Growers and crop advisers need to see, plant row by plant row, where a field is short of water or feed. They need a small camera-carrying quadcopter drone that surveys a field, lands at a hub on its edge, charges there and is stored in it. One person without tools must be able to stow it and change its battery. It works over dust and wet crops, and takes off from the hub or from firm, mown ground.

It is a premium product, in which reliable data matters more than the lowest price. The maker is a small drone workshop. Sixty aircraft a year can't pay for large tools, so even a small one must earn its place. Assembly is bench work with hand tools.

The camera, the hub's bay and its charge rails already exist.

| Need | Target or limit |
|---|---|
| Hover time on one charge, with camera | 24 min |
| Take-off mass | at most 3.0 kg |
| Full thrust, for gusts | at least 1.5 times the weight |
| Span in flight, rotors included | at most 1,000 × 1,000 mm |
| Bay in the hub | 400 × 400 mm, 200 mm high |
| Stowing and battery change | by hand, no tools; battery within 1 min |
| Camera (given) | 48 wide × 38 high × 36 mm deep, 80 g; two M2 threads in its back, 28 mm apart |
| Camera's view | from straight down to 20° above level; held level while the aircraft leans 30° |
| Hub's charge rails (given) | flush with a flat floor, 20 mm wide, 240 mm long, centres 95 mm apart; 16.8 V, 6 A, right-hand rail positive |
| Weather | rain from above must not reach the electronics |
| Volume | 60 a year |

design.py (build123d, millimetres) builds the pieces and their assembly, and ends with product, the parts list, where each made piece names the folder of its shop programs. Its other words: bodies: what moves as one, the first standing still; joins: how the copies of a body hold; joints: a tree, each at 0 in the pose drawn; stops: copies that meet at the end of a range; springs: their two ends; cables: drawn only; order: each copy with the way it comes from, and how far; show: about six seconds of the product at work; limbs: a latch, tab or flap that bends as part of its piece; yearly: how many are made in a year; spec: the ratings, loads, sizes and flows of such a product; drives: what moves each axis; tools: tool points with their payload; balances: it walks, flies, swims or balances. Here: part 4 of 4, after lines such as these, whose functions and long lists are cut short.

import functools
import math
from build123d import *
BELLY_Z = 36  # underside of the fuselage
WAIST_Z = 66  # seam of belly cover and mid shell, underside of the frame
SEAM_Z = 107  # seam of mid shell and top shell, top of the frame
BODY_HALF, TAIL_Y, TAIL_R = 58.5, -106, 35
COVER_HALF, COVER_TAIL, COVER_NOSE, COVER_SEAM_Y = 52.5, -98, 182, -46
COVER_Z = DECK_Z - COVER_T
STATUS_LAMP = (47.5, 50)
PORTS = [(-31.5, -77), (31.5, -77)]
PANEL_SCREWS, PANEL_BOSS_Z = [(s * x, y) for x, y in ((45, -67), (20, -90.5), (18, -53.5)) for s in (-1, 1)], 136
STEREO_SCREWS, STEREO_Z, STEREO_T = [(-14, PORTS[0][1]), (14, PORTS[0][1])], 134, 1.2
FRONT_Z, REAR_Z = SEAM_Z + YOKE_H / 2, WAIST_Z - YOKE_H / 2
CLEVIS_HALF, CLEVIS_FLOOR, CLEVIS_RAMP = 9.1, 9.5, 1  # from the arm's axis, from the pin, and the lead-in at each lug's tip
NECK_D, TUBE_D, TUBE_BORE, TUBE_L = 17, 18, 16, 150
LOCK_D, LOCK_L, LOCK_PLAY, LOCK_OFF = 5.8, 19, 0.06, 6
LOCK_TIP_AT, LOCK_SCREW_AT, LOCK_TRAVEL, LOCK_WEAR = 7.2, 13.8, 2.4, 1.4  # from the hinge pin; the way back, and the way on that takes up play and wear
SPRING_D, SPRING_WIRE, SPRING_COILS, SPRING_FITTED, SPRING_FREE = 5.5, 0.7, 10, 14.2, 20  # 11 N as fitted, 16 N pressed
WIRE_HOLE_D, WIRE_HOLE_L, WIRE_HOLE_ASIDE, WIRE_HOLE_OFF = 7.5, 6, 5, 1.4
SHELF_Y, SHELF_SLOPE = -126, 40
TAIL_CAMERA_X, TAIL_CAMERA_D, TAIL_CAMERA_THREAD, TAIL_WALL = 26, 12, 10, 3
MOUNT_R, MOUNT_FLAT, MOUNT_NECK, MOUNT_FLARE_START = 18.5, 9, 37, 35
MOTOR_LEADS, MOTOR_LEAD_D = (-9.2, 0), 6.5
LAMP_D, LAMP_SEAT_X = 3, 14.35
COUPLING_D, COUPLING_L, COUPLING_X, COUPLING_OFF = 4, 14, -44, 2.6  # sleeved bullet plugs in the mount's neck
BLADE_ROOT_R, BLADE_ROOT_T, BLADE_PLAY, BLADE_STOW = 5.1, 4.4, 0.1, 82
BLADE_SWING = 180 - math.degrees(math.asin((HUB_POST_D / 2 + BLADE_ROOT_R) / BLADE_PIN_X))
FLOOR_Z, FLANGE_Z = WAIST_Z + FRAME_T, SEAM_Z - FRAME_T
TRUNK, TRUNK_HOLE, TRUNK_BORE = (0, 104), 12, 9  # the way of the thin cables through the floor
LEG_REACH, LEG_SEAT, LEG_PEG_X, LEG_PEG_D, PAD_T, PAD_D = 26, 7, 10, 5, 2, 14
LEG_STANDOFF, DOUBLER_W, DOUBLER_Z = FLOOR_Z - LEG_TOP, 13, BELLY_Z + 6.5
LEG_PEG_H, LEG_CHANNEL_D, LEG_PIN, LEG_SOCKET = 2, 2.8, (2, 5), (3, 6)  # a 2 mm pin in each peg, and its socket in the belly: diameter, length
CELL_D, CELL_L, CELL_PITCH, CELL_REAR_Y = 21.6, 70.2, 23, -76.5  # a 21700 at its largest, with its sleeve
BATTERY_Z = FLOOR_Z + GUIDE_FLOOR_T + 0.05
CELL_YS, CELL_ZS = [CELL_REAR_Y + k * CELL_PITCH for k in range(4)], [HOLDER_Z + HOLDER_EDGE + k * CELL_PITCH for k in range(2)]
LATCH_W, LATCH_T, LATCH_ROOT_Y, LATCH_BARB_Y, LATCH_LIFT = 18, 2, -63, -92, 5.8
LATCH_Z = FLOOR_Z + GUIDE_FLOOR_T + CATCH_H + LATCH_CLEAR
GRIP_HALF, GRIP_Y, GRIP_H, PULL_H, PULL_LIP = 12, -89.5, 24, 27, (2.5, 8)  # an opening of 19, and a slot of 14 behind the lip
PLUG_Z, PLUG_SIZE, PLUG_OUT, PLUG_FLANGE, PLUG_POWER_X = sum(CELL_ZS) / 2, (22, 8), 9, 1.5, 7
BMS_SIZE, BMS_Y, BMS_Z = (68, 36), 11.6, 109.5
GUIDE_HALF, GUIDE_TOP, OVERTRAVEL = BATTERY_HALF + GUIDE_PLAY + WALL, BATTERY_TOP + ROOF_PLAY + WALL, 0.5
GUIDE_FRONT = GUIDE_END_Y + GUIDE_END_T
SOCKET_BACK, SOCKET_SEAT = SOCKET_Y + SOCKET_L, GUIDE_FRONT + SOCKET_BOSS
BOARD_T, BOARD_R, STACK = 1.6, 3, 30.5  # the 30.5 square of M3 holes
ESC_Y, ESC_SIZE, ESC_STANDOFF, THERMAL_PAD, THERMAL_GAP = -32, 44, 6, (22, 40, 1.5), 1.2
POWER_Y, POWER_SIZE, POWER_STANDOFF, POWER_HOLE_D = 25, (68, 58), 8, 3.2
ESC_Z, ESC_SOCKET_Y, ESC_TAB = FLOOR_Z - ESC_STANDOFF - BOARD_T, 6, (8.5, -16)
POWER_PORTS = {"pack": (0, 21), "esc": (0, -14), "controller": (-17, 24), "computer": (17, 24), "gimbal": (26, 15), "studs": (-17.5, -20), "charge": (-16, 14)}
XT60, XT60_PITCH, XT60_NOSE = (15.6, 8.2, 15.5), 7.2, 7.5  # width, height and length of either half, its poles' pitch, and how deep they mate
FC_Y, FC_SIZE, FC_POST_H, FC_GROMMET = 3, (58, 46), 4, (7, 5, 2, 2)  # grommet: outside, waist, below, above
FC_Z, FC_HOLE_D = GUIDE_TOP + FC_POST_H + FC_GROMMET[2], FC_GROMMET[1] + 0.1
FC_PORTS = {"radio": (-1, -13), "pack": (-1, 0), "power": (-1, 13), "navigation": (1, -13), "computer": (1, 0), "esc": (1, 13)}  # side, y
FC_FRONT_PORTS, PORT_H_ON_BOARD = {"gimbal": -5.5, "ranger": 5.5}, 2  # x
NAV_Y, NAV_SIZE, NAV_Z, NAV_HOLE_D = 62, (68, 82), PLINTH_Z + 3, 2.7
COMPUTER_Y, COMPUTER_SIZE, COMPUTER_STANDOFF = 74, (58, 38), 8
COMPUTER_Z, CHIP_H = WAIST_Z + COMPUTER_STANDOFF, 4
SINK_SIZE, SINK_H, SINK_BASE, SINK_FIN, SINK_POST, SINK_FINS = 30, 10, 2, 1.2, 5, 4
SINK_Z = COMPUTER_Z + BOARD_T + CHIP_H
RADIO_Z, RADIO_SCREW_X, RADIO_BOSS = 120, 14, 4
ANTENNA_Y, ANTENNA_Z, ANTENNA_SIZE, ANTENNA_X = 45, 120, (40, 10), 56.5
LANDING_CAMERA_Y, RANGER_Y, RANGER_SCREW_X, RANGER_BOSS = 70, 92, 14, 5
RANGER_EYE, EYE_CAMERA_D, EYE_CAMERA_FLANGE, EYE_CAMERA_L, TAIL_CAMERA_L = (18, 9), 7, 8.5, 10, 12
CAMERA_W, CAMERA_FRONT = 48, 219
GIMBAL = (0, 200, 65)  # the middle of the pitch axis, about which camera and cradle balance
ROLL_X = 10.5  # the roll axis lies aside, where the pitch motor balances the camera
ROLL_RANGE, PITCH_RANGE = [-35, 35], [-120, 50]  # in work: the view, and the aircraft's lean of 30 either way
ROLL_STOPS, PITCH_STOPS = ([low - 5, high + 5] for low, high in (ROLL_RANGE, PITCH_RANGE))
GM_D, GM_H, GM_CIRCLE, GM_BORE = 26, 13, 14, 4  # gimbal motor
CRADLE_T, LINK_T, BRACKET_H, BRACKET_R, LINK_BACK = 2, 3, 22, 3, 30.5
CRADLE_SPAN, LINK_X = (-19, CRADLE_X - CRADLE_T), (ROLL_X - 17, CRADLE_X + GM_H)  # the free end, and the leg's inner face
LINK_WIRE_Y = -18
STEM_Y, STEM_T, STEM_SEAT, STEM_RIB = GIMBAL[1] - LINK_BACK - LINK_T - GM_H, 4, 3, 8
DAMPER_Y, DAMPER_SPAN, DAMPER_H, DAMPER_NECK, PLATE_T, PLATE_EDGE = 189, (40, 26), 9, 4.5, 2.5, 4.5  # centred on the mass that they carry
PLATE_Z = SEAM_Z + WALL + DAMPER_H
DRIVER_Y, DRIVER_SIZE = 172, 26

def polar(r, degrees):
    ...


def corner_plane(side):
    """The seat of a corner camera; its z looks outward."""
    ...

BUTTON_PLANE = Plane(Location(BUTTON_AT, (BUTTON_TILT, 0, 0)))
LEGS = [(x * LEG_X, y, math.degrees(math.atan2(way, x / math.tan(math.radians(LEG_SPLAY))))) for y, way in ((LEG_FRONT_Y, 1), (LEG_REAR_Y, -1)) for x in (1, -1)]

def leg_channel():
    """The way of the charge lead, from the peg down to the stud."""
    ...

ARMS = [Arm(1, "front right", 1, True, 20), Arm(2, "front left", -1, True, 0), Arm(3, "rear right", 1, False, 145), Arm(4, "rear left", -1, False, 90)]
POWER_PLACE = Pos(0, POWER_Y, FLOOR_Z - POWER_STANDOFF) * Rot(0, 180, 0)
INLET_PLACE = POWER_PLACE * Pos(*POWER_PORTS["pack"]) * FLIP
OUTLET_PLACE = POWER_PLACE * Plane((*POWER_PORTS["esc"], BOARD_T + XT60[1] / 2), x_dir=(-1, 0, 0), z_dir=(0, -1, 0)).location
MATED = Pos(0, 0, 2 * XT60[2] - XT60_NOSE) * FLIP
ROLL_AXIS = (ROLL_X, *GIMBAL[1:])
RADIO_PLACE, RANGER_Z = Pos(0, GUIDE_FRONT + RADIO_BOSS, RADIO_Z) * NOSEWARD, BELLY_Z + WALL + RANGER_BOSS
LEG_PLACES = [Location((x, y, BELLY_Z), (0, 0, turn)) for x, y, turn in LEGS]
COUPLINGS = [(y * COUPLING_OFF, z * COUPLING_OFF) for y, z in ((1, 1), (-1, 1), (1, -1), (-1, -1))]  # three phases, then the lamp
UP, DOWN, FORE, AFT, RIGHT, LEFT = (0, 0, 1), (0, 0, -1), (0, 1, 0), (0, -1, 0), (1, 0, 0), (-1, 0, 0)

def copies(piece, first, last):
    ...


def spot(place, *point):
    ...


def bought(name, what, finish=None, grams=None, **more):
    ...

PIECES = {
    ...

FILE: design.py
    **bought("Standoff", "STANDOFF M3x8"),
    **bought("Short standoff", "STANDOFF M3x6"),
    **bought("Leg standoff", "STANDOFF M3x14"),
    # Every machine screw, and each spinner, goes in with medium threadlocker; the drive passes through the blade pins, not through the spinner's thread.
    **{name: {"bought": size, "finish": "stainless steel"} for size, names in {
        "ISO7380 M3x6": ["Board screw"], "ISO7380 M3x8": ["Yoke screw", "Shell screw", "Belly screw"], "ISO7380 M3x10": ["Controller screw", "Socket screw"],
        "ISO4762 M2x5": ["Cap screw"], "ISO4762 M2x6": ["Stator screw", "Camera screw", "Foot screw"], "ISO4762 M2.5x12": ["Fan screw", "Lock screw"], "ISO4762 M3x6": ["Motor screw"],
        "ISO4762 M3x35": ["Leg screw"], "ISO10642 M2x5": ["Cradle screw"], "ISO10642 M2x6": ["Link screw"], "ISO7380 M2.5x6": ["Cover screw"],
        "ISO10642 M3x8": ["Hub screw"], "TAPPING 2.2x6.5": ["Panel screw", "Module screw", "Sensor screw", "Pack screw"]}.items() for name in names},
}

BODIES = {
    "frame": ["Centre frame-1"],
    "battery": ["Battery case-1", "Battery lid-1", "Battery latch-1", "Cell holder-1", "Protection board-1", "Pack plug-1", *copies("Pack screw", 1, 4), *copies("Cell", 1, 8),
                *copies("Cell ring", 1, 8), *copies("Link strap", 1, 3), *copies("End strap", 1, 2)],
    "roll stage": ["Gimbal link-1", "Gimbal rotor-1", "Gimbal stator-2", "Stop pin-1", *copies("Link screw", 1, 3), *copies("Stator screw", 4, 6), *copies("Gimbal sleeve", 1, 3)],
    "camera": ["Camera cradle-1", "Gimbal rotor-2", "Camera-1", "Camera lenses-1", *copies("Cradle screw", 1, 3), *copies("Camera screw", 1, 2)],
}
JOINS = [
    *[[f"Insert-{k}", "Mid shell-1" if k <= 8 else "Battery guide-1", "press"] for k in range(1, 15)],
    *[[c, "Top shell-1", "press"] for c in copies("Cover insert", 1, 4)],
    *[[c, "Centre frame-1", "press"] for c in copies("Standoff", 1, 8) + copies("Short standoff", 1, 4) + copies("Leg standoff", 1, 2)],
    # grommets and dampers are pulled through their holes until their lips spring out: "snap"
    ["Trunk grommet-1", "Centre frame-1", "snap"],
    *[[c, "Flight controller-1", "snap"] for c in copies("Soft mount", 1, 4)],
    *[[c, "Bay socket-1", "snap"] for c in copies("Socket grommet", 1, 2)],
    *[[c, plate, "snap"] for c in copies("Damper", 1, 4) for plate in ("Gimbal mount-1", "Top shell-1")],
    *[[f"{piece}-{k}", f"Leg-{k}", "glue"] for piece in ("Stud cushion", "Leg pin", "Foot pad") for k in range(1, 5)],
    *[pair for k in range(1, 5) for pair in ([f"Charge stud-{k}", f"Stud cushion-{k}", "glue"], [f"Leg socket-{k}", "Belly cover-1", "glue"])],
    *[pair for k in (1, 2) for pair in ([f"Port window-{k}", f"Port bezel-{k}", "glue"], [f"Port bezel-{k}", "Port panel-1", "glue"])],
    *[[c, "Top shell-1", "glue"] for c in ("Corner camera-1", "Corner camera-2", "Safety switch-1", "Antenna-1", "Antenna-2", "Cover gasket-1")],
    ["Diffuser-1", "Module cap-1", "glue"], ["Status lamp-1", "Top cover-1", "glue"], ["Landing camera-1", "Belly cover-1", "glue"],
    *[[c, "Mid shell-1", "glue"] for c in ("Louvre mesh-1", "Louvre mesh-2", "Nose mesh-1")], ["Belly mesh-1", "Belly cover-1", "glue"],
    # thermal epoxy under the sink; the pad is only tacky, and is held by being squeezed a fifth; the driver lies on foam tape: "glue"
    ["Heat sink-1", "Data computer-1", "glue"], ["Thermal pad-1", "Speed controller-1", "glue"], ["Gimbal driver-1", "Gimbal mount-1", "glue"],
    # the XT60 plugs hold by the spring of their slit pins: "press"
    ["Power inlet-1", "Power board-1", "solder"], ["Power outlet-1", "Power board-1", "solder"], ["Bay plug-1", "Power inlet-1", "press"], ["Drive plug-1", "Power outlet-1", "press"],
    *[[c, "Battery guide-1", "glue"] for c in copies("Pack pad", 1, 6) + copies("Pack buffer", 1, 2)],
    *[[c, "Battery case-1", "glue"] for c in ("Battery lid-1", "Battery latch-1", "Cell holder-1")], ["Pack plug-1", "Protection board-1", "solder"],
    # silicone bonds each cell in the holder, so that no strap carries a cell's weight
    *[[f"Cell-{k}", other, "glue"] for k in range(1, 9) for other in ("Cell holder-1", f"Cell ring-{k}")],
    # two spot welds on each cell's end: "weld"
    *[[f"Cell-{k}", name, "weld"] for name, first, last in (("Link strap-1", 1, 4), ("Link strap-2", 5, 8), ("Link strap-3", 3, 6), ("End strap-1", 1, 2), ("End strap-2", 7, 8))
      for k in range(first, last + 1)],
    *[[c, "Gimbal link-1", "glue"] for c in copies("Gimbal sleeve", 1, 3)], ["Stop pin-1", "Gimbal link-1", "press"],
]
JOINTS = [
    {"name": "camera roll", "type": "hinge", "on": "frame", "moves": "roll stage", "at": ROLL_AXIS, "axis": FORE, "range": ROLL_STOPS},
    {"name": "camera pitch", "type": "hinge", "on": "roll stage", "moves": "camera", "at": GIMBAL, "axis": RIGHT, "range": PITCH_STOPS},
    {"name": "battery", "type": "slide", "on": "frame", "moves": "battery", "at": [0, 0, PLUG_Z], "axis": AFT, "range": [-OVERTRAVEL, 130], "comes_out": True,
     "after": {"latch": LATCH_LIFT}, "holds_by": ["Battery latch-1", "Battery guide-1"]},
]
DRIVES = [{"joint": f"camera {axis}", "by": [f"Gimbal stator-{k}", f"Gimbal rotor-{k}"], "rated": 0.03, "peak": 0.08, "speed": 100, "brake": False}
          for k, axis in ((1, "roll"), (2, "pitch"))]
STOPS = [
    {"joint": "battery", "at": -OVERTRAVEL, "between": ["Battery case-1", "Battery guide-1"]},
    *[{"joint": "camera roll", "at": end, "between": ["Gimbal link-1", "Gimbal mount-1"]} for end in ROLL_STOPS],
    *[{"joint": "camera pitch", "at": end, "between": ["Camera cradle-1", "Stop pin-1"]} for end in PITCH_STOPS],
]
SPRINGS = []


def underside_of(a):
    """What closes an arm's motor mount: a cap in front, a foot with its pad at the rear; then the two screws."""
    k = 1 if a.side > 0 else 2
    return ([f"Mount cap-{k}"] if a.front else [f"Arm foot-{k}", f"Foot pad-{len(LEGS) + k}"]), copies("Cap screw" if a.front else "Foot screw", 2 * k - 1, 2 * k)


def lamp_of(a):
    return f"{'Front' if a.front else 'Rear'} lamp-{1 if a.side > 0 else 2}"


def stowed(a):
    """Rotor and blades as they lie for folding: both blades trail along the arm, splayed away from the fuselage."""
    trail = a.heading + 180 + a.spin * (16 if a.front else 27)
    return {f"{a.name} rotor": round((a.spin * (trail - 90 - a.blades)) % 360), f"{a.name} blade 1": BLADE_STOW, f"{a.name} blade 2": -BLADE_STOW}


for a in ARMS:
    arm, rotor, lock, fold = (f"{a.name} {word}" for word in ("arm", "rotor", "lock", "fold"))
    (tube_copy,), (mount_copy,), (hub_copy,), (lock_copy,) = (a.own(piece) for piece in ("Arm tube", "Motor mount", "Prop hub", "Lock pin"))
    closure, screws = underside_of(a)
    BODIES[arm] = [a.knuckle, tube_copy, mount_copy, lamp_of(a), *a.own("Bush", 2), *a.own("Tube pin", 2), *a.own("Tube collar"), *closure, *screws, *a.own("Phase coupling", 3),
                   *a.own("Lamp coupling"), *a.own("Motor stator"), *a.own("Motor winding"), *a.own("Motor bearing", 2), *a.own("Motor screw", 4)]
    BODIES[rotor] = [*a.own("Motor bell"), *a.own("Motor clip"), hub_copy, *a.own("Hub screw", 2), *a.own("Blade pin", 2), *a.own("Friction ring", 2), *a.own("Hub ring"), *a.own("Spinner")]
    BODIES[lock] = [lock_copy, *a.own("Lock button"), *a.own("Lock screw")]
    # the bushes are sold about 0.05 over their seat and are drawn as pressed in
    JOINS += [[a.knuckle, tube_copy, "glue"], [mount_copy, tube_copy, "glue"], [lamp_of(a), mount_copy, "glue"], *[[c, a.knuckle, "press"] for c in a.own("Bush", 2)],
              [*a.own("Lead sleeve"), a.yoke, "glue"], [*a.own("Hinge clip"), *a.own("Hinge pin"), "snap"],
              *[[c, tube_copy, "glue"] for c in a.own("Tube pin", 2) + a.own("Tube collar")], *[[c, closure[0], "glue"] for c in closure[1:]]]
    # The greased tooth bears on 8 mm2 of flank, and holds 10 N m against 0.6 N m in flight. The arm folds only with its button pressed, and locks again by itself at either end.
    JOINTS += [
        {"name": fold, "type": "hinge", "on": "frame", "moves": arm, "at": a.pivot, "axis": [0, 0, a.spin], "range": [0, a.fold], "after": {**stowed(a), lock: LOCK_TRAVEL},
         "holds_by": [lock_copy, a.knuckle]},
        {"name": rotor, "type": "hinge", "on": arm, "moves": rotor, "at": a.bell.position, "axis": [0, 0, a.spin]},
        {"name": lock, "type": "slide", "on": "frame", "moves": lock, "at": a.lock.position, "axis": [-a.side, 0, 0], "range": [0, LOCK_TRAVEL]},
    ]
    STOPS += [{"joint": fold, "at": angle, "between": [a.knuckle, a.yoke]} for angle in (0, a.fold)]
    STOPS += [{"joint": lock, "at": 0, "between": [lock_copy, a.knuckle]}, {"joint": lock, "at": LOCK_TRAVEL, "between": [*a.own("Lock button"), a.yoke]}]
    SPRINGS += [{"copy": a.own("Lock spring")[0], "from": ["frame", spot(a.lock, 0, 0, LOCK_L + SPRING_FITTED)], "to": [lock, spot(a.lock, 0, 0, LOCK_L)]}]
    DRIVES += [{"joint": rotor, "by": a.own("Motor stator") + a.own("Motor bell"), "rated": 0.16, "peak": 0.26, "speed": 31200, "brake": False}]
    for k, pin in enumerate(a.pins):  # each pin is shut in between the bell and the spinner; a greased O-ring keeps its blade stowed, and rotation flings it out
        name = f"{a.name} blade {k + 1}"
        BODIES[name] = [a.blade(k)]
        JOINTS += [{"name": name, "type": "hinge", "on": rotor, "moves": name, "at": pin.position, "axis": UP, "range": [-BLADE_SWING, BLADE_SWING],
                    "holds_by": [a.own("Friction ring", 2)[k], a.blade(k)]}]
        STOPS += [{"joint": name, "at": end * BLADE_SWING, "between": [a.blade(k), hub_copy]} for end in (-1, 1)]


# ---- Order of assembly


def put(names, way=None, travel=30):
    return {"put": [names] if isinstance(names, str) else list(names), **({"from": list(way), "travel": travel} if way else {})}


def group(name, *steps):
    return {"group": name, "steps": list(steps)}


def arm_steps(a):
    """Builds an arm aside, and hangs it in its clevis. The lock goes in first, and its button keeps it there."""
    out, over, top, bottom, root_pin, tip_pin = (a.side, 0, 0), (0, 0, a.way), *a.own("Bush", 2), *a.own("Tube pin", 2)
    motor = a.own("Motor stator") + a.own("Motor winding") + a.own("Motor bearing", 2) + a.own("Motor bell") + a.own("Motor clip")
    (closure, screws), couplings = underside_of(a), a.own("Phase coupling", 3) + a.own("Lamp coupling")
    return [
        group(a.name, put(a.knuckle), put(top, UP, 8), put(bottom, DOWN, 8), put(a.own("Arm tube"), a.along), put(root_pin, DOWN, 8), put(a.own("Tube collar"), a.along, TUBE_L + 5),
              put(a.own("Motor mount"), a.along), put(tip_pin, DOWN, 8), put(motor, UP, 10), put(a.own("Motor screw", 4), DOWN),
              {"put": [lamp_of(a)], "path": [list(a.along * -6), [0, 0, -20]]},
              {"put": couplings[:2], "path": [list(a.along * 22), [0, 0, -COUPLING_OFF], list(a.along * 8), [0, 0, -20]]},
              {"put": couplings[2:], "path": [list(a.along * 30), [0, 0, -20]]},
              *[put(c, DOWN, 5) for c in closure], put(screws, DOWN, 10)),
        put(a.own("Lead sleeve"), out), put(a.own("Lock spring"), out, 50), put(a.own("Lock pin"), out, 40), put(a.own("Lock button"), over, 10), put(a.own("Lock screw"), over, 20),
        put(f"@{a.name}", out), put(a.own("Hinge pin"), UP, 35), put(a.own("Hinge clip"), out, 8),
    ]


def every(piece, count=1):
    return copies(piece, 1, len(ARMS) * count)


ORDER = [
    put("Centre frame-1"),
    put(copies("Standoff", 1, 4) + copies("Short standoff", 1, 4) + copies("Leg standoff", 1, 2), UP, 12),
    put(copies("Standoff", 5, 8), DOWN, 12),
    put("Trunk grommet-1", UP, 6),
    group("front arms", put("Front yoke-1"), *arm_steps(ARMS[0]), *arm_steps(ARMS[1])),
    put("@front arms", UP), put(copies("Yoke screw", 5, 8), DOWN, 50),
    group("waist", put("Mid shell-1"), put(copies("Insert", 1, 8), UP, 8),
          # each louvre mesh goes up from below, inside the narrower waist, then out against the wall
          *[{"put": [f"Louvre mesh-{k}"], "path": [[-12 * side, 0, 0], [0, 0, -40]]} for k, side in ((1, 1), (2, -1))], put("Nose mesh-1", AFT, 6)),
    put("@waist", DOWN, 60),
    group("rear arms", put("Rear yoke-1"), put(copies("Tail camera", 1, 2), AFT, 16), *arm_steps(ARMS[2]), *arm_steps(ARMS[3])),
    put("@rear arms", DOWN), put(copies("Yoke screw", 1, 4), UP, 50),
    put("Data computer-1", UP, 40), put(copies("Board screw", 9, 12), UP, 40), put("Heat sink-1", UP, 40), put("Fan-1", UP), put(copies("Fan screw", 1, 4), UP),
    group("bay", put("Battery guide-1"), put(copies("Insert", 9, 12), UP, 8), put(copies("Insert", 13, 14), FORE, 8),
          put(copies("Pack pad", 1, 2), LEFT, 5), put(copies("Pack pad", 3, 4), RIGHT, 5), put(copies("Pack pad", 5, 6), DOWN, 5), put(copies("Pack buffer", 1, 2), AFT, 125),
          group("socket", put("Bay socket-1"), put(copies("Socket grommet", 1, 2), FORE, 8), put(copies("Mount spacer", 5, 6), FORE, 8)),
          put("@socket", FORE, 15), put(copies("Socket washer", 1, 2), FORE, 10), put(copies("Socket screw", 1, 2), FORE, 15),
          put("Radio-1", FORE, 10), put(copies("Sensor screw", 9, 10), FORE, 10)),
    put("@bay", UP, 70), put(copies("Shell screw", 1, 4), UP),
    group("power", put("Power board-1"), put("Power inlet-1", UP, 6), put("Power outlet-1", DOWN, 6)),
    put("Thermal pad-1", DOWN), put("Speed controller-1", DOWN), put("@power", DOWN), put(copies("Board screw", 1, 8), DOWN),
    {"put": ["Drive plug-1"], "path": [[0, -9, 0], [0, 0, -15]]}, put("Bay plug-1", UP, 50),
    # the cover's leads are plugged in while it is held beside the bay; each leg then plugs itself in from outside
    group("belly", put("Belly cover-1"), put("Belly mesh-1", UP, 20), put(copies("Leg socket", 1, 4), DOWN, 12), put("Landing camera-1", DOWN, 14), put("Rangefinder-1", UP, 40), put(copies("Sensor screw", 7, 8), UP)),
    put("@belly", DOWN, 40), put(copies("Belly screw", 1, 2), DOWN, 12),
    *[step for k in range(1, 5) for step in (
        group(f"leg {k}", put(f"Leg-{k}"), put(f"Stud cushion-{k}", DOWN, 6), put(f"Charge stud-{k}", DOWN, 10), put(f"Leg pin-{k}", UP, 6), put(f"Foot pad-{k}", DOWN, 6)),
        put(f"@leg {k}", DOWN, 10))],
    put(copies("Leg sleeve", 1, 4), DOWN, 55), put(copies("Leg screw", 1, 4), DOWN, 65),
    group("controller", put("Flight controller-1"), put(copies("Soft mount", 1, 4), UP, 8), put(copies("Mount spacer", 1, 4), UP, 8)),
    put("@controller", UP, 10), put(copies("Controller screw", 1, 4), UP, 14),
    group("hood",
          put("Top shell-1"), put(copies("Cover insert", 1, 4), UP, 8), put("Antenna-1", LEFT, 10), put("Antenna-2", RIGHT, 10), put("Safety switch-1", BUTTON_PLANE.z_dir, 10),
          put("Corner camera-1", corner_plane(1).z_dir, 14), put("Corner camera-2", corner_plane(-1).z_dir, 14), put("Cover gasket-1", UP, 6),
          group("ports", put("Port panel-1"), put(copies("Port bezel", 1, 2), UP, 6), put(copies("Port window", 1, 2), DOWN, 14), put("Upward camera-1", DOWN, 14),
                put(copies("Sensor screw", 1, 2), DOWN, 10)),
          put("@ports", UP, 14), put(copies("Panel screw", 1, len(PANEL_SCREWS)), DOWN, 35),
          group("gimbal",
                put("Gimbal link-1"), put("Stop pin-1", RIGHT, 20), put("Gimbal sleeve-1", AFT, 5), put(copies("Gimbal sleeve", 2, 3), RIGHT, 5),
                put(["Gimbal stator-1", "Gimbal rotor-1"], AFT, 10), put(copies("Link screw", 1, 3), FORE, 50),
                group("head", put("Camera cradle-1"), put(["Gimbal stator-2", "Gimbal rotor-2"], RIGHT, 10), put(copies("Cradle screw", 1, 3), LEFT, 10),
                      put(["Camera-1", "Camera lenses-1"], FORE), put(copies("Camera screw", 1, 2), AFT, 10)),
                put("@head", LEFT, 20), put(copies("Stator screw", 4, 6), RIGHT, 10),
                put("Gimbal mount-1", AFT, 20), put(copies("Stator screw", 1, 3), AFT, 10), put("Gimbal driver-1", UP, 8), put(copies("Damper", 1, 4), DOWN, 8)),
          {"put": ["@gimbal"], "path": [[0, 0, 3], [0, -68, 0], [0, 0, -40]]}),
    put("@hood", UP, 110), put(copies("Shell screw", 5, 10), UP, 45),
    group("deck", put("Top cover-1"), put("Status lamp-1", DOWN, 10), put("Navigation board-1", UP, 8), put(copies("Sensor screw", 3, 6), UP, 10),
          group("cap", put("Module cap-1"), put("Diffuser-1", UP, 5)), put("@cap", UP, 16), put(copies("Module screw", 1, 4), DOWN, 22)),
    put("@deck", UP, 20), put(copies("Cover screw", 1, 4), UP, 12),
    # the cells are welded and wired to their board on the bench, open on all sides, and go into the case as one block
    group("pack", put("Battery case-1"), put("Battery latch-1", DOWN, 25),
          group("cells", put("Cell holder-1"), put(copies("Cell", 1, 8), RIGHT, 60), put([f"Cell ring-{k}" for k in (1, 2, 5, 6)], RIGHT, 5),
                put([f"Cell ring-{k}" for k in (3, 4, 7, 8)], LEFT, 5), put(copies("Link strap", 1, 2), LEFT, 10), put(["Link strap-3", *copies("End strap", 1, 2)], RIGHT, 10),
                put("Protection board-1", FORE, 10), put("Pack plug-1", FORE, 10), put(copies("Pack screw", 1, 4), FORE, 10)),
          put("@cells", UP, 60), put("Battery lid-1", UP, 26)),
    put("@pack", AFT, 140),
    put(every("Prop hub"), UP, 10), put(every("Hub screw", 2), UP, 16), put(every("Blade pin", 2), UP, 12),
    put(copies("Blade CW", 1, 4) + copies("Blade CCW", 1, 4), UP, 12), put(every("Friction ring", 2), UP, 6), put(every("Hub ring"), UP, 6), put(every("Spinner"), UP, 12),
]


# ---- Cables. A point is (x, y, z), or (x, y, z, direction); a body's name puts the points after it on that body.


def way_through(*items):
    body, marks = "frame", []
    for item in items:
        if isinstance(item, str):
            body = item
        else:
            marks.append([body, Vector(*item[:3]), Vector(item[3]).normalized() if len(item) > 3 else None])
    for before, mark, after in zip(marks[:1] + marks, marks, marks[1:] + marks[-1:]):
        steps = [step.normalized() for step in (mark[1] - before[1], after[1] - mark[1]) if step.length]
        mark[2] = mark[2] or sum(steps, Vector()).normalized()
    return marks


def cable(d, colour, *items):
    return {"d": d, "finish": f"{colour} rubber", "through": way_through(*items)}


def beside(marks, across, up):
    """The same way for one wire of a bundle, which lies level at its first point."""
    normal, last, out = Vector(UP), marks[0][2], []
    for body, point, way in marks:
        normal, last = normal - (last + way) * (normal.dot(way) / (1 + last.dot(way))), way
        out.append([body, point + normal * up + way.cross(normal) * across, way])
    return out


def pair(d, *items):
    """A supply lead and a signal lead, side by side."""
    return [{"d": d, "finish": f"{colour} rubber", "through": beside(way_through(*items), side * 0.55 * d, 0)} for colour, side in (("red", -1), ("grey", 1))]


def arm_cables(a):
    """Three phase leads and a lamp lead, from a keyed plug on the speed controller round the hinge pin and through the tube, to couplings in the mount.
    Their plugs pass every hole one by one. The tube holds slack to draw the couplings out under the motor, so that a motor or an arm comes off with the belly shut."""
    s, (x, y, z) = a.side, (abs(a.pivot.X), a.pivot.Y, a.pivot.Z - a.way * 1.2)
    inward, socket = (-s, 0, 0), (s * ESC_SIZE / 2, ESC_Y - a.way * ESC_SOCKET_Y, ESC_Z - 2.5, (s, 0, 0))
    hole = y + a.way * WIRE_HOLE_ASIDE
    if a.front:
        body = [(s * 38, -10, 52, FORE), (s * 38, 48, 52, FORE), (s * 20, 88, 52, FORE), (s * 20, 106, 52, FORE), (s * 20, 121, 67, UP), (s * 13, 123, 108, UP),
                (s * 27, hole + 1, z + 0.5, (s, 0, 0))]
    else:
        body = [(s * 36, -52, z, AFT), (s * 36, -71, z, AFT)]
    on_root, on_mount = (lambda *p: tuple(spot(a.root, *p))), (lambda *p: tuple(spot(a.mount, *p)))
    trunk = [socket, *body, (s * (x - CLEVIS_FLOOR - 3.5), hole, z, (s, 0, 0)), (s * (x - 2.5), hole + a.way * 0.4, z, (s, 0, 0)), f"{a.name} arm",
             (s * (x + 4.8), y + a.way * 3.1, z), on_root(12, a.spin * 3, -a.way * 1.2), (*on_root(28, 0, 0), a.along)]
    arm, (lead_x, lead_y), front = f"{a.name} arm", MOTOR_LEADS, COUPLING_X + COUPLING_L
    into_motor = way_through(arm, (*on_mount(-19, 0, -2), a.along), (*on_mount(lead_x, lead_y, MOUNT_FLAT - 1), UP), (*on_mount(lead_x, lead_y, MOUNT_FLAT + 5), UP))
    into_lamp = way_through(arm, (*on_mount(-8, -2, -3), a.along), (*on_mount(LAMP_SEAT_X - 4.5, 0, 0), a.along))
    wires = []
    for (aside, up), d, colour in zip(COUPLINGS, (2, 2, 2, 1.6), ("black", "red", "yellow", "grey")):
        on = lambda x, share=1: way_through(arm, (*on_mount(x, share * aside, share * up), a.along))
        wires += [(d, colour, beside(way_through(*trunk), -aside / 2, up / 2) + on(COUPLING_X - 26, 0.5) + on(COUPLING_X)),
                  (d, colour, on(front) + (into_lamp if colour == "grey" else beside(into_motor, -aside / 2, up / 2)))]
    return [{"d": d, "finish": f"{colour} rubber", "through": marks} for d, colour, marks in wires]


def on_power(port, high=4):
    """Where a cable meets the power board, heading away from it."""
    return (*spot(POWER_PLACE, *POWER_PORTS[port], BOARD_T + high), DOWN)


def on_controller(port):
    z = FC_Z + BOARD_T + PORT_H_ON_BOARD
    if port in FC_FRONT_PORTS:
        return (FC_FRONT_PORTS[port], FC_Y + FC_SIZE[1] / 2 - 1, z, FORE)
    side, y = FC_PORTS[port]
    return (side * (FC_SIZE[0] / 2 - 1), FC_Y + y, z, (side, 0, 0))


def lane(port, x):
    """From a side port of the flight controller forward to the front bay."""
    start = on_controller(port)
    return [start, (x, start[1] + abs(x - start[0]), start[2], FORE), (x, 28, start[2], FORE)]


def on_computer(x, end):
    return (x, COMPUTER_Y + end * COMPUTER_SIZE[1] / 2, COMPUTER_Z + BOARD_T + 2, (0, -end, 0))


def down_trunk(k):
    """Place k of eight round the trunk grommet, from above the floor to below it."""
    ring = polar(3, 45 * k)
    x, y = TRUNK[0] + ring.X, TRUNK[1] + ring.Y
    return [(x, y, FLOOR_Z + 2, DOWN), (x, y, WAIST_Z - 2, DOWN), (x, TRUNK[1] - 10, WAIST_Z - 12 - ring.Y, AFT)]


def back(points):
    """The same points the other way round."""
    return [(*p[:3], *([-Vector(p[3])] if len(p) > 3 else [])) for p in reversed(points)]


def charge_leads(k):
    """From a stud up its leg to the pin, and from the belly's socket to the one plug that all four share."""
    (x, y, _), place = LEGS[k], LEG_PLACES[k]
    s, colour, way = math.copysign(1, x), "red" if x > 0 else "black", place * leg_channel()
    socket, along = spot(place, LEG_PEG_X, 0, DOUBLER_Z - BELLY_Z + 1), AFT if y > 0 else FORE
    pin = spot(POWER_PLACE, POWER_PORTS["studs"][0] - 1.5 * s, -POWER_SIZE[1] / 2, BOARD_T + (2.2 if y > 0 else 5.2))
    if y > 0:
        run = [(socket.X, -8, socket.Z, AFT), *([(28, -20, 47, LEFT)] if x > 0 else [(-22, -22, 41, RIGHT), (7, -24, 41, RIGHT), (15.5, -20, 49)])]
    else:
        run = [(socket.X, -56, socket.Z, FORE), *([(22, -30, 46)] if x > 0 else [(-22, -40, 41, RIGHT), (4, -38, 41)])]
    return [cable(1.6, colour, *[(*(way @ t), way % t) for t in (0, 0.25, 0.5, 0.75, 1)]),
            cable(1.6, colour, (*socket + Vector(along) * LEG_SOCKET[0] / 2, along), *run, (*pin + Vector(0, -7, 0), FORE), (*pin, FORE))]


DRIVER_PORT = (DRIVER_Y - DRIVER_SIZE / 2, PLATE_Z + PLATE_T + BOARD_T + 1.5)
RADIO_FACE = GUIDE_FRONT + RADIO_BOSS + BOARD_T + 3
BMS_BACK, CELLS_TOP = BMS_Y - BOARD_T, CELL_ZS[1] + CELL_D / 2
GY, GZ = GIMBAL[1:]


def pack_lead(colour, column, x, reach):
    """12 AWG from an end strap's tab, on which its bare end lies, over the cells to the protection board."""
    y, tab, z = CELL_YS[column], CELL_L / 2, CELLS_TOP + 1.85
    return cable(3.6, colour, "battery", (tab, y - 6, z, (-0.25, 1, 0)), (tab - 2.2, y + 3, z, (-0.25, 1, 0)), (x, y + reach, z, FORE), (x, BMS_BACK, z, FORE))


def balance_lead(side, column, x):
    y = CELL_YS[column] + CELL_PITCH / 2
    return cable(1, "white", "battery", (side * CELL_L / 2, y, CELLS_TOP - 5, (-side, 0, 0)), (side * x, y + 9, CELLS_TOP + 1.2, FORE), (side * x, BMS_BACK, CELLS_TOP + 1.2, FORE))


def sense_lead(column, x):
    """From an end strap, between the two rows of cells."""
    y = CELL_YS[column]
    return cable(1, "white", "battery", (CELL_L / 2, y + 6, PLUG_Z, LEFT), (x, y + 14, PLUG_Z, FORE), (x, BMS_BACK, PLUG_Z, FORE))

def gimbal_lead(x, k):
    """Lead k of three, from the hood through the roll motor's hollow shaft. The gimbal is threaded on the bench, and unplugs as a unit at its driver and the computer."""
    off, behind = polar(0.72, 120 * k - 30), STEM_Y - STEM_T
    return [(ROLL_X + x, behind - 2, PLATE_Z - 1, DOWN), (ROLL_X + 2 * off.X, behind - 2, SEAM_Z - 6, DOWN), (ROLL_X + 2 * off.X, behind - 6, GZ + 7, DOWN),
            (ROLL_X + off.X, behind, GZ + off.Y, FORE), "roll stage", (ROLL_X + off.X, GY - LINK_BACK - 1, GZ + off.Y, FORE), (ROLL_X + off.X + 5, GY - LINK_BACK + 4, GZ + off.Y, RIGHT)]


def camera_lead(x, k):
    """On through the link and the pitch motor's hollow shaft."""
    z, right = GZ + (0.65 if k == 1 else -0.65), LINK_X[1]
    return [*gimbal_lead(x, k), (right - 12, GY - LINK_BACK + 4, z, RIGHT), (right, GY + LINK_WIRE_Y, z, RIGHT), (right + LINK_T + 7, GY + LINK_WIRE_Y / 2, z, FORE),
            (right + LINK_T - 1, GY, z, LEFT), "camera", (CAMERA_W / 2, GY, z, LEFT)]


CABLES = [
    *[c for a in ARMS for c in arm_cables(a)],
    *[c for k in range(4) for c in charge_leads(k)],
    # socket to power board to speed controller, 12 AWG, each pair with its XT60 plug; and the charge lead to the socket
    *[cable(3.6, colour, (s * PLUG_POWER_X, SOCKET_BACK, PLUG_Z, FORE), (s * XT60_PITCH / 2, SOCKET_BACK + 11, PLUG_Z - 11, DOWN), (*spot(INLET_PLACE * MATED, -s * XT60_PITCH / 2, 0, 0), DOWN))
      for colour, s in (("red", -1), ("black", 1))],
    *[cable(3.6, colour, (*spot(OUTLET_PLACE * MATED, s * XT60_PITCH / 2, 0, 0), AFT), (s * ESC_TAB[0], ESC_Y - 2, ESC_Z - 5, AFT), (s * ESC_TAB[0], ESC_Y + ESC_TAB[1], ESC_Z - 2.8, AFT))
      for colour, s in (("red", -1), ("black", 1))],
    cable(1.6, "red", (*spot(POWER_PLACE, *POWER_PORTS["charge"], -9), UP), (*spot(POWER_PLACE, *POWER_PORTS["charge"], -17), UP), (0, SOCKET_BACK + 5, PLUG_Z - 6.6, UP),
          (0, SOCKET_BACK, PLUG_Z - 1.6, AFT)),
    # inside the pack: the two main leads, a balance lead from each of the five straps, and the thermistor; all seven poles of the plug are soldered to the board
    pack_lead("red", 0, 24.5, 26), pack_lead("black", 3, 30.5, 16),
    balance_lead(-1, 0, 26), balance_lead(1, 1, 27.5), balance_lead(-1, 2, 28), sense_lead(0, 25), sense_lead(3, 28),
    cable(1, "grey", "battery", (-10, BMS_BACK, PLUG_Z, AFT), (-10, CELL_YS[3] + 2, PLUG_Z, AFT)),
    # 5 V and 14.4 V branches
    cable(1.6, "grey", *lane("power", -34), (-20, 80, 124), (-3, 103, 90), *down_trunk(4), (8, 72, 50), (17, 57, 46.5, AFT), *back([on_power("controller")])),
    cable(1.6, "red", *back([on_computer(-4, 1)]), *down_trunk(5), (-10, 72, 50), (-17, 57, 46.5, AFT), *back([on_power("computer")])),
    cable(1.6, "red", (ROLL_X + 1.5, *DRIVER_PORT, AFT), (3, 122, 125, AFT), (-1, 106, 105, DOWN), *down_trunk(3), (-14, 74, 48), (-26, 48, 46.5, AFT), *back([on_power("gimbal")])),
    # flight controller to speed controller, rangefinder, computer, radio, pack, gimbal and navigation board
    cable(1.6, "grey", *lane("esc", 34), (20, 80, 124), (3, 103, 90), *down_trunk(0), (9, 66, 46), (0, 40, 42, AFT), (0, -12, 42, AFT), (0, ESC_Y + 4, ESC_Z, UP)),
    cable(1.6, "grey", on_controller("ranger"), (4, 84, 128), (0, 107, 92), *down_trunk(2)[:2], (0, 106, RANGER_Z + 10, DOWN), (0, RANGER_Y + 6, RANGER_Z + 3, AFT)),
    cable(1.6, "grey", *lane("computer", 36.5), (28, 42, 118), (18, 46, 88, DOWN), on_computer(18, -1)),
    cable(1.6, "grey", *lane("radio", -39), (-26, 41, 132), (-6, RADIO_FACE, RADIO_Z + 4, AFT)),
    cable(1.6, "grey", *lane("pack", -36.5), (-24, 48, 122), (-8, 46, 107), (-1.8, SOCKET_BACK, PLUG_Z + 2, AFT)),
    cable(1.6, "grey", on_controller("gimbal"), (-5, 100, 134), (ROLL_X - 3, *DRIVER_PORT, FORE)),
    *pair(1.2, on_controller("navigation"), (37, -1, 144, FORE), (26, 10, 148, LEFT), (12, 5, 153), (2, 10, NAV_Z + 2),
          (0, NAV_Y - NAV_SIZE[1] / 2 + 1, NAV_Z + BOARD_T + PORT_H_ON_BOARD, FORE)),
    # safety switch to the pack's enable pins
    cable(1.6, "red", (*spot(BUTTON_PLANE.location, 0, 0, -6), -BUTTON_PLANE.z_dir), (0, 184, 126.5, AFT), (6, 120, 131), (6, 55, 112), (1.8, SOCKET_BACK, PLUG_Z + 2, AFT)),
    # cameras, fan and status lamp to the computer
    cable(1.2, "black", (0, PORTS[0][1] + 6, STEREO_Z + 2.5, FORE), (0, COVER_SEAM_Y - 10, GUIDE_TOP + 1.5, FORE), (0, -25, GUIDE_TOP + 1.5, FORE), (0, 28, GUIDE_TOP + 2.5, FORE), (12, 44, 112), (12, 46, 88, DOWN), on_computer(12, -1)),
    *[cable(1.2, "black", (*spot(corner_plane(s).location, 0, 0, -EYE_CAMERA_L), -corner_plane(s).z_dir), (s * 39.5, 184, 116, AFT), (s * 30, 125, 129, AFT), (s * 18, 103, 104, DOWN),
            on_computer(s * 18, 1)) for s in (1, -1)],
    *[cable(1.2, "black", *back([on_computer(s * 9, 1)]), *down_trunk(k), (s * 12, 66, 43, AFT), (s * 13, -66, 44, AFT), (s * TAIL_CAMERA_X, SHELF_Y + TAIL_CAMERA_L, REAR_Z, AFT))
      for s, k in ((1, 1), (-1, 6))],
    cable(1.2, "black", *back([on_computer(4, 1)]), *down_trunk(7), (0, LANDING_CAMERA_Y + 8, 54, AFT), (0, LANDING_CAMERA_Y, BELLY_Z + EYE_CAMERA_L, DOWN)),
    cable(1.2, "red", (-8, COMPUTER_Y - SINK_SIZE / 2, SINK_Z + SINK_H + 2, AFT), (-12, 48, 85, DOWN), on_computer(-12, -1)),
    cable(1.2, "red", (*STATUS_LAMP, COVER_Z - 5, DOWN), (32, 46, 112), (21, 46, 88, DOWN), on_computer(20, -1)),
    *[cable(1.2, "black", (s * 8, RADIO_FACE, RADIO_Z - 4, FORE), (s * 24, ANTENNA_Y - 4, ANTENNA_Z - 3), (s * (ANTENNA_X - 0.4), ANTENNA_Y, ANTENNA_Z, (s, 0, 0))) for s in (1, -1)],
    # gimbal: roll motor, pitch motor, the camera's inertial sensor to the driver, and its micro-coax to the computer
    cable(1.2, "black", (ROLL_X - 9, *DRIVER_PORT, AFT), (ROLL_X - 9, STEM_Y - STEM_T - 2, PLATE_Z - 1, DOWN), (ROLL_X - 10, STEM_Y - STEM_T - 2, SEAM_Z - 6, DOWN),
          (ROLL_X - 18, STEM_Y - 3, GZ + 10), (ROLL_X - GM_D / 2, STEM_Y + 2, GZ, RIGHT)),
    cable(1.2, "black", (ROLL_X + 9, *DRIVER_PORT, AFT), *gimbal_lead(8, 0), (30, GY - LINK_BACK + 4, GZ - 3, RIGHT), (LINK_X[1] - 2, GY - GM_D / 2, GZ - 3, FORE)),
    cable(1.2, "yellow", (ROLL_X + 5, *DRIVER_PORT, AFT), *camera_lead(4.5, 1)),
    cable(1.2, "grey", *back([on_computer(-14, 1)]), (-12, 101, 106, UP), (-6, 123, 125, FORE), *camera_lead(-6, 2)),
]


def spun(turns):
    return {f"{a.name} rotor": 360 * turns for a in ARMS}


product = {
    "name": "Survey quadcopter",
    "yearly": 60,
    "pieces": PIECES,
    "bodies": BODIES,
    "joins": JOINS,
    "joints": JOINTS,
    "stops": STOPS,
    "springs": SPRINGS,
    "limbs": [{"name": "latch", "of": "Battery latch-1", "at": [0, LATCH_ROOT_Y, LATCH_Z + LATCH_T / 2], "axis": LEFT, "range": [0, LATCH_LIFT],
               "box": [[-LATCH_W / 2 - 1, TAIL_Y - 1, BATTERY_Z - 2], [LATCH_W / 2 + 1, LATCH_ROOT_Y, BATTERY_Z + GRIP_H]]}],
    "drives": DRIVES,
    "tools": [{"on": "Camera-1", "at": [0, CAMERA_FRONT, GIMBAL[2]], "payload_kg": 0}],  # the camera is itself the payload
    "balances": True,
    # Rails:
    #   14.4 V, 22 A in hover and 57 A at peak: eight cells (90 A) > protection board (80 A, 70 A fuse) > plug and socket > 12 AWG > power board > 12 AWG > speed controller.
    #   14.4 V, 3 A: a 4 A fuse of its own on the power board > gimbal driver.
    #   5 V, 0.5 A: a 2 A fuse and a 2 A converter of its own > flight controller (radio, rangefinder, navigation board).
    #   5 V, 2.4 A: a 3 A fuse and a 5 A converter of its own > data computer (cameras, fan, status lamp).
    #   16.8 V, 6 A in: the hub > charge studs (right +, left -) > 10 A fuse > the pack's charge pole > ideal diode (30 mV) and charge switch on the protection board > cells.
    #     The charge line meets no other rail; the ideal diode keeps the studs dead in flight.
    # Each rotor motor takes 13 A at peak from a 30 A channel of the speed controller, which is set to limit at that, by three 18 AWG leads; its lamp hangs on the same socket.
    # Each gimbal motor and its encoder have one harness from the gimbal driver, which reads the camera's inertial sensor by a lead of its own. No motor has a brake.
    # The plug's signal pins carry the enable loop, and the gauge's two wires to the flight controller, which lands on a weak or hot pack: only a short opens the pack in flight.
    # The safety switch opens the enable loop, which cuts every drive, on the hub too; the flight controller's watchdog and the radio's kill command stop the rotors.
    "cables": CABLES,
    "order": ORDER,
    "show": [
        {"move": {**spun(3), "camera pitch": -90}, "seconds": 1.5, "steady": True},
        {"move": {**spun(5), "camera roll": ROLL_RANGE[1]}, "seconds": 1, "steady": True},
        {"move": {**spun(7), "camera roll": ROLL_RANGE[0]}, "seconds": 1, "steady": True},
        {"move": {**{f"{a.name} rotor": 360 * 8 + stowed(a)[f"{a.name} rotor"] for a in ARMS}, "camera roll": 0, "camera pitch": 0}, "seconds": 1},
        {"move": {joint: angle for a in ARMS for joint, angle in stowed(a).items() if "blade" in joint}, "seconds": 0.6},
        {"move": {f"{a.name} lock": LOCK_TRAVEL for a in ARMS}, "seconds": 0.2},
        {"move": {f"{a.name} fold": a.fold for a in ARMS if a.front}, "seconds": 0.7},
        {"move": {f"{a.name} fold": a.fold for a in ARMS if not a.front}, "seconds": 0.7},
        {"move": {f"{a.name} lock": 0 for a in ARMS}, "seconds": 0.2},
    ],
    "spec": {"grams": 2400, "volts": 14.4, "watts": 305, "run_hours": 0.4,
             "loads": [{"on": a.own("Motor mount")[0], "newtons": 13, "way": UP, "at": a.motor.position} for a in ARMS]},
}
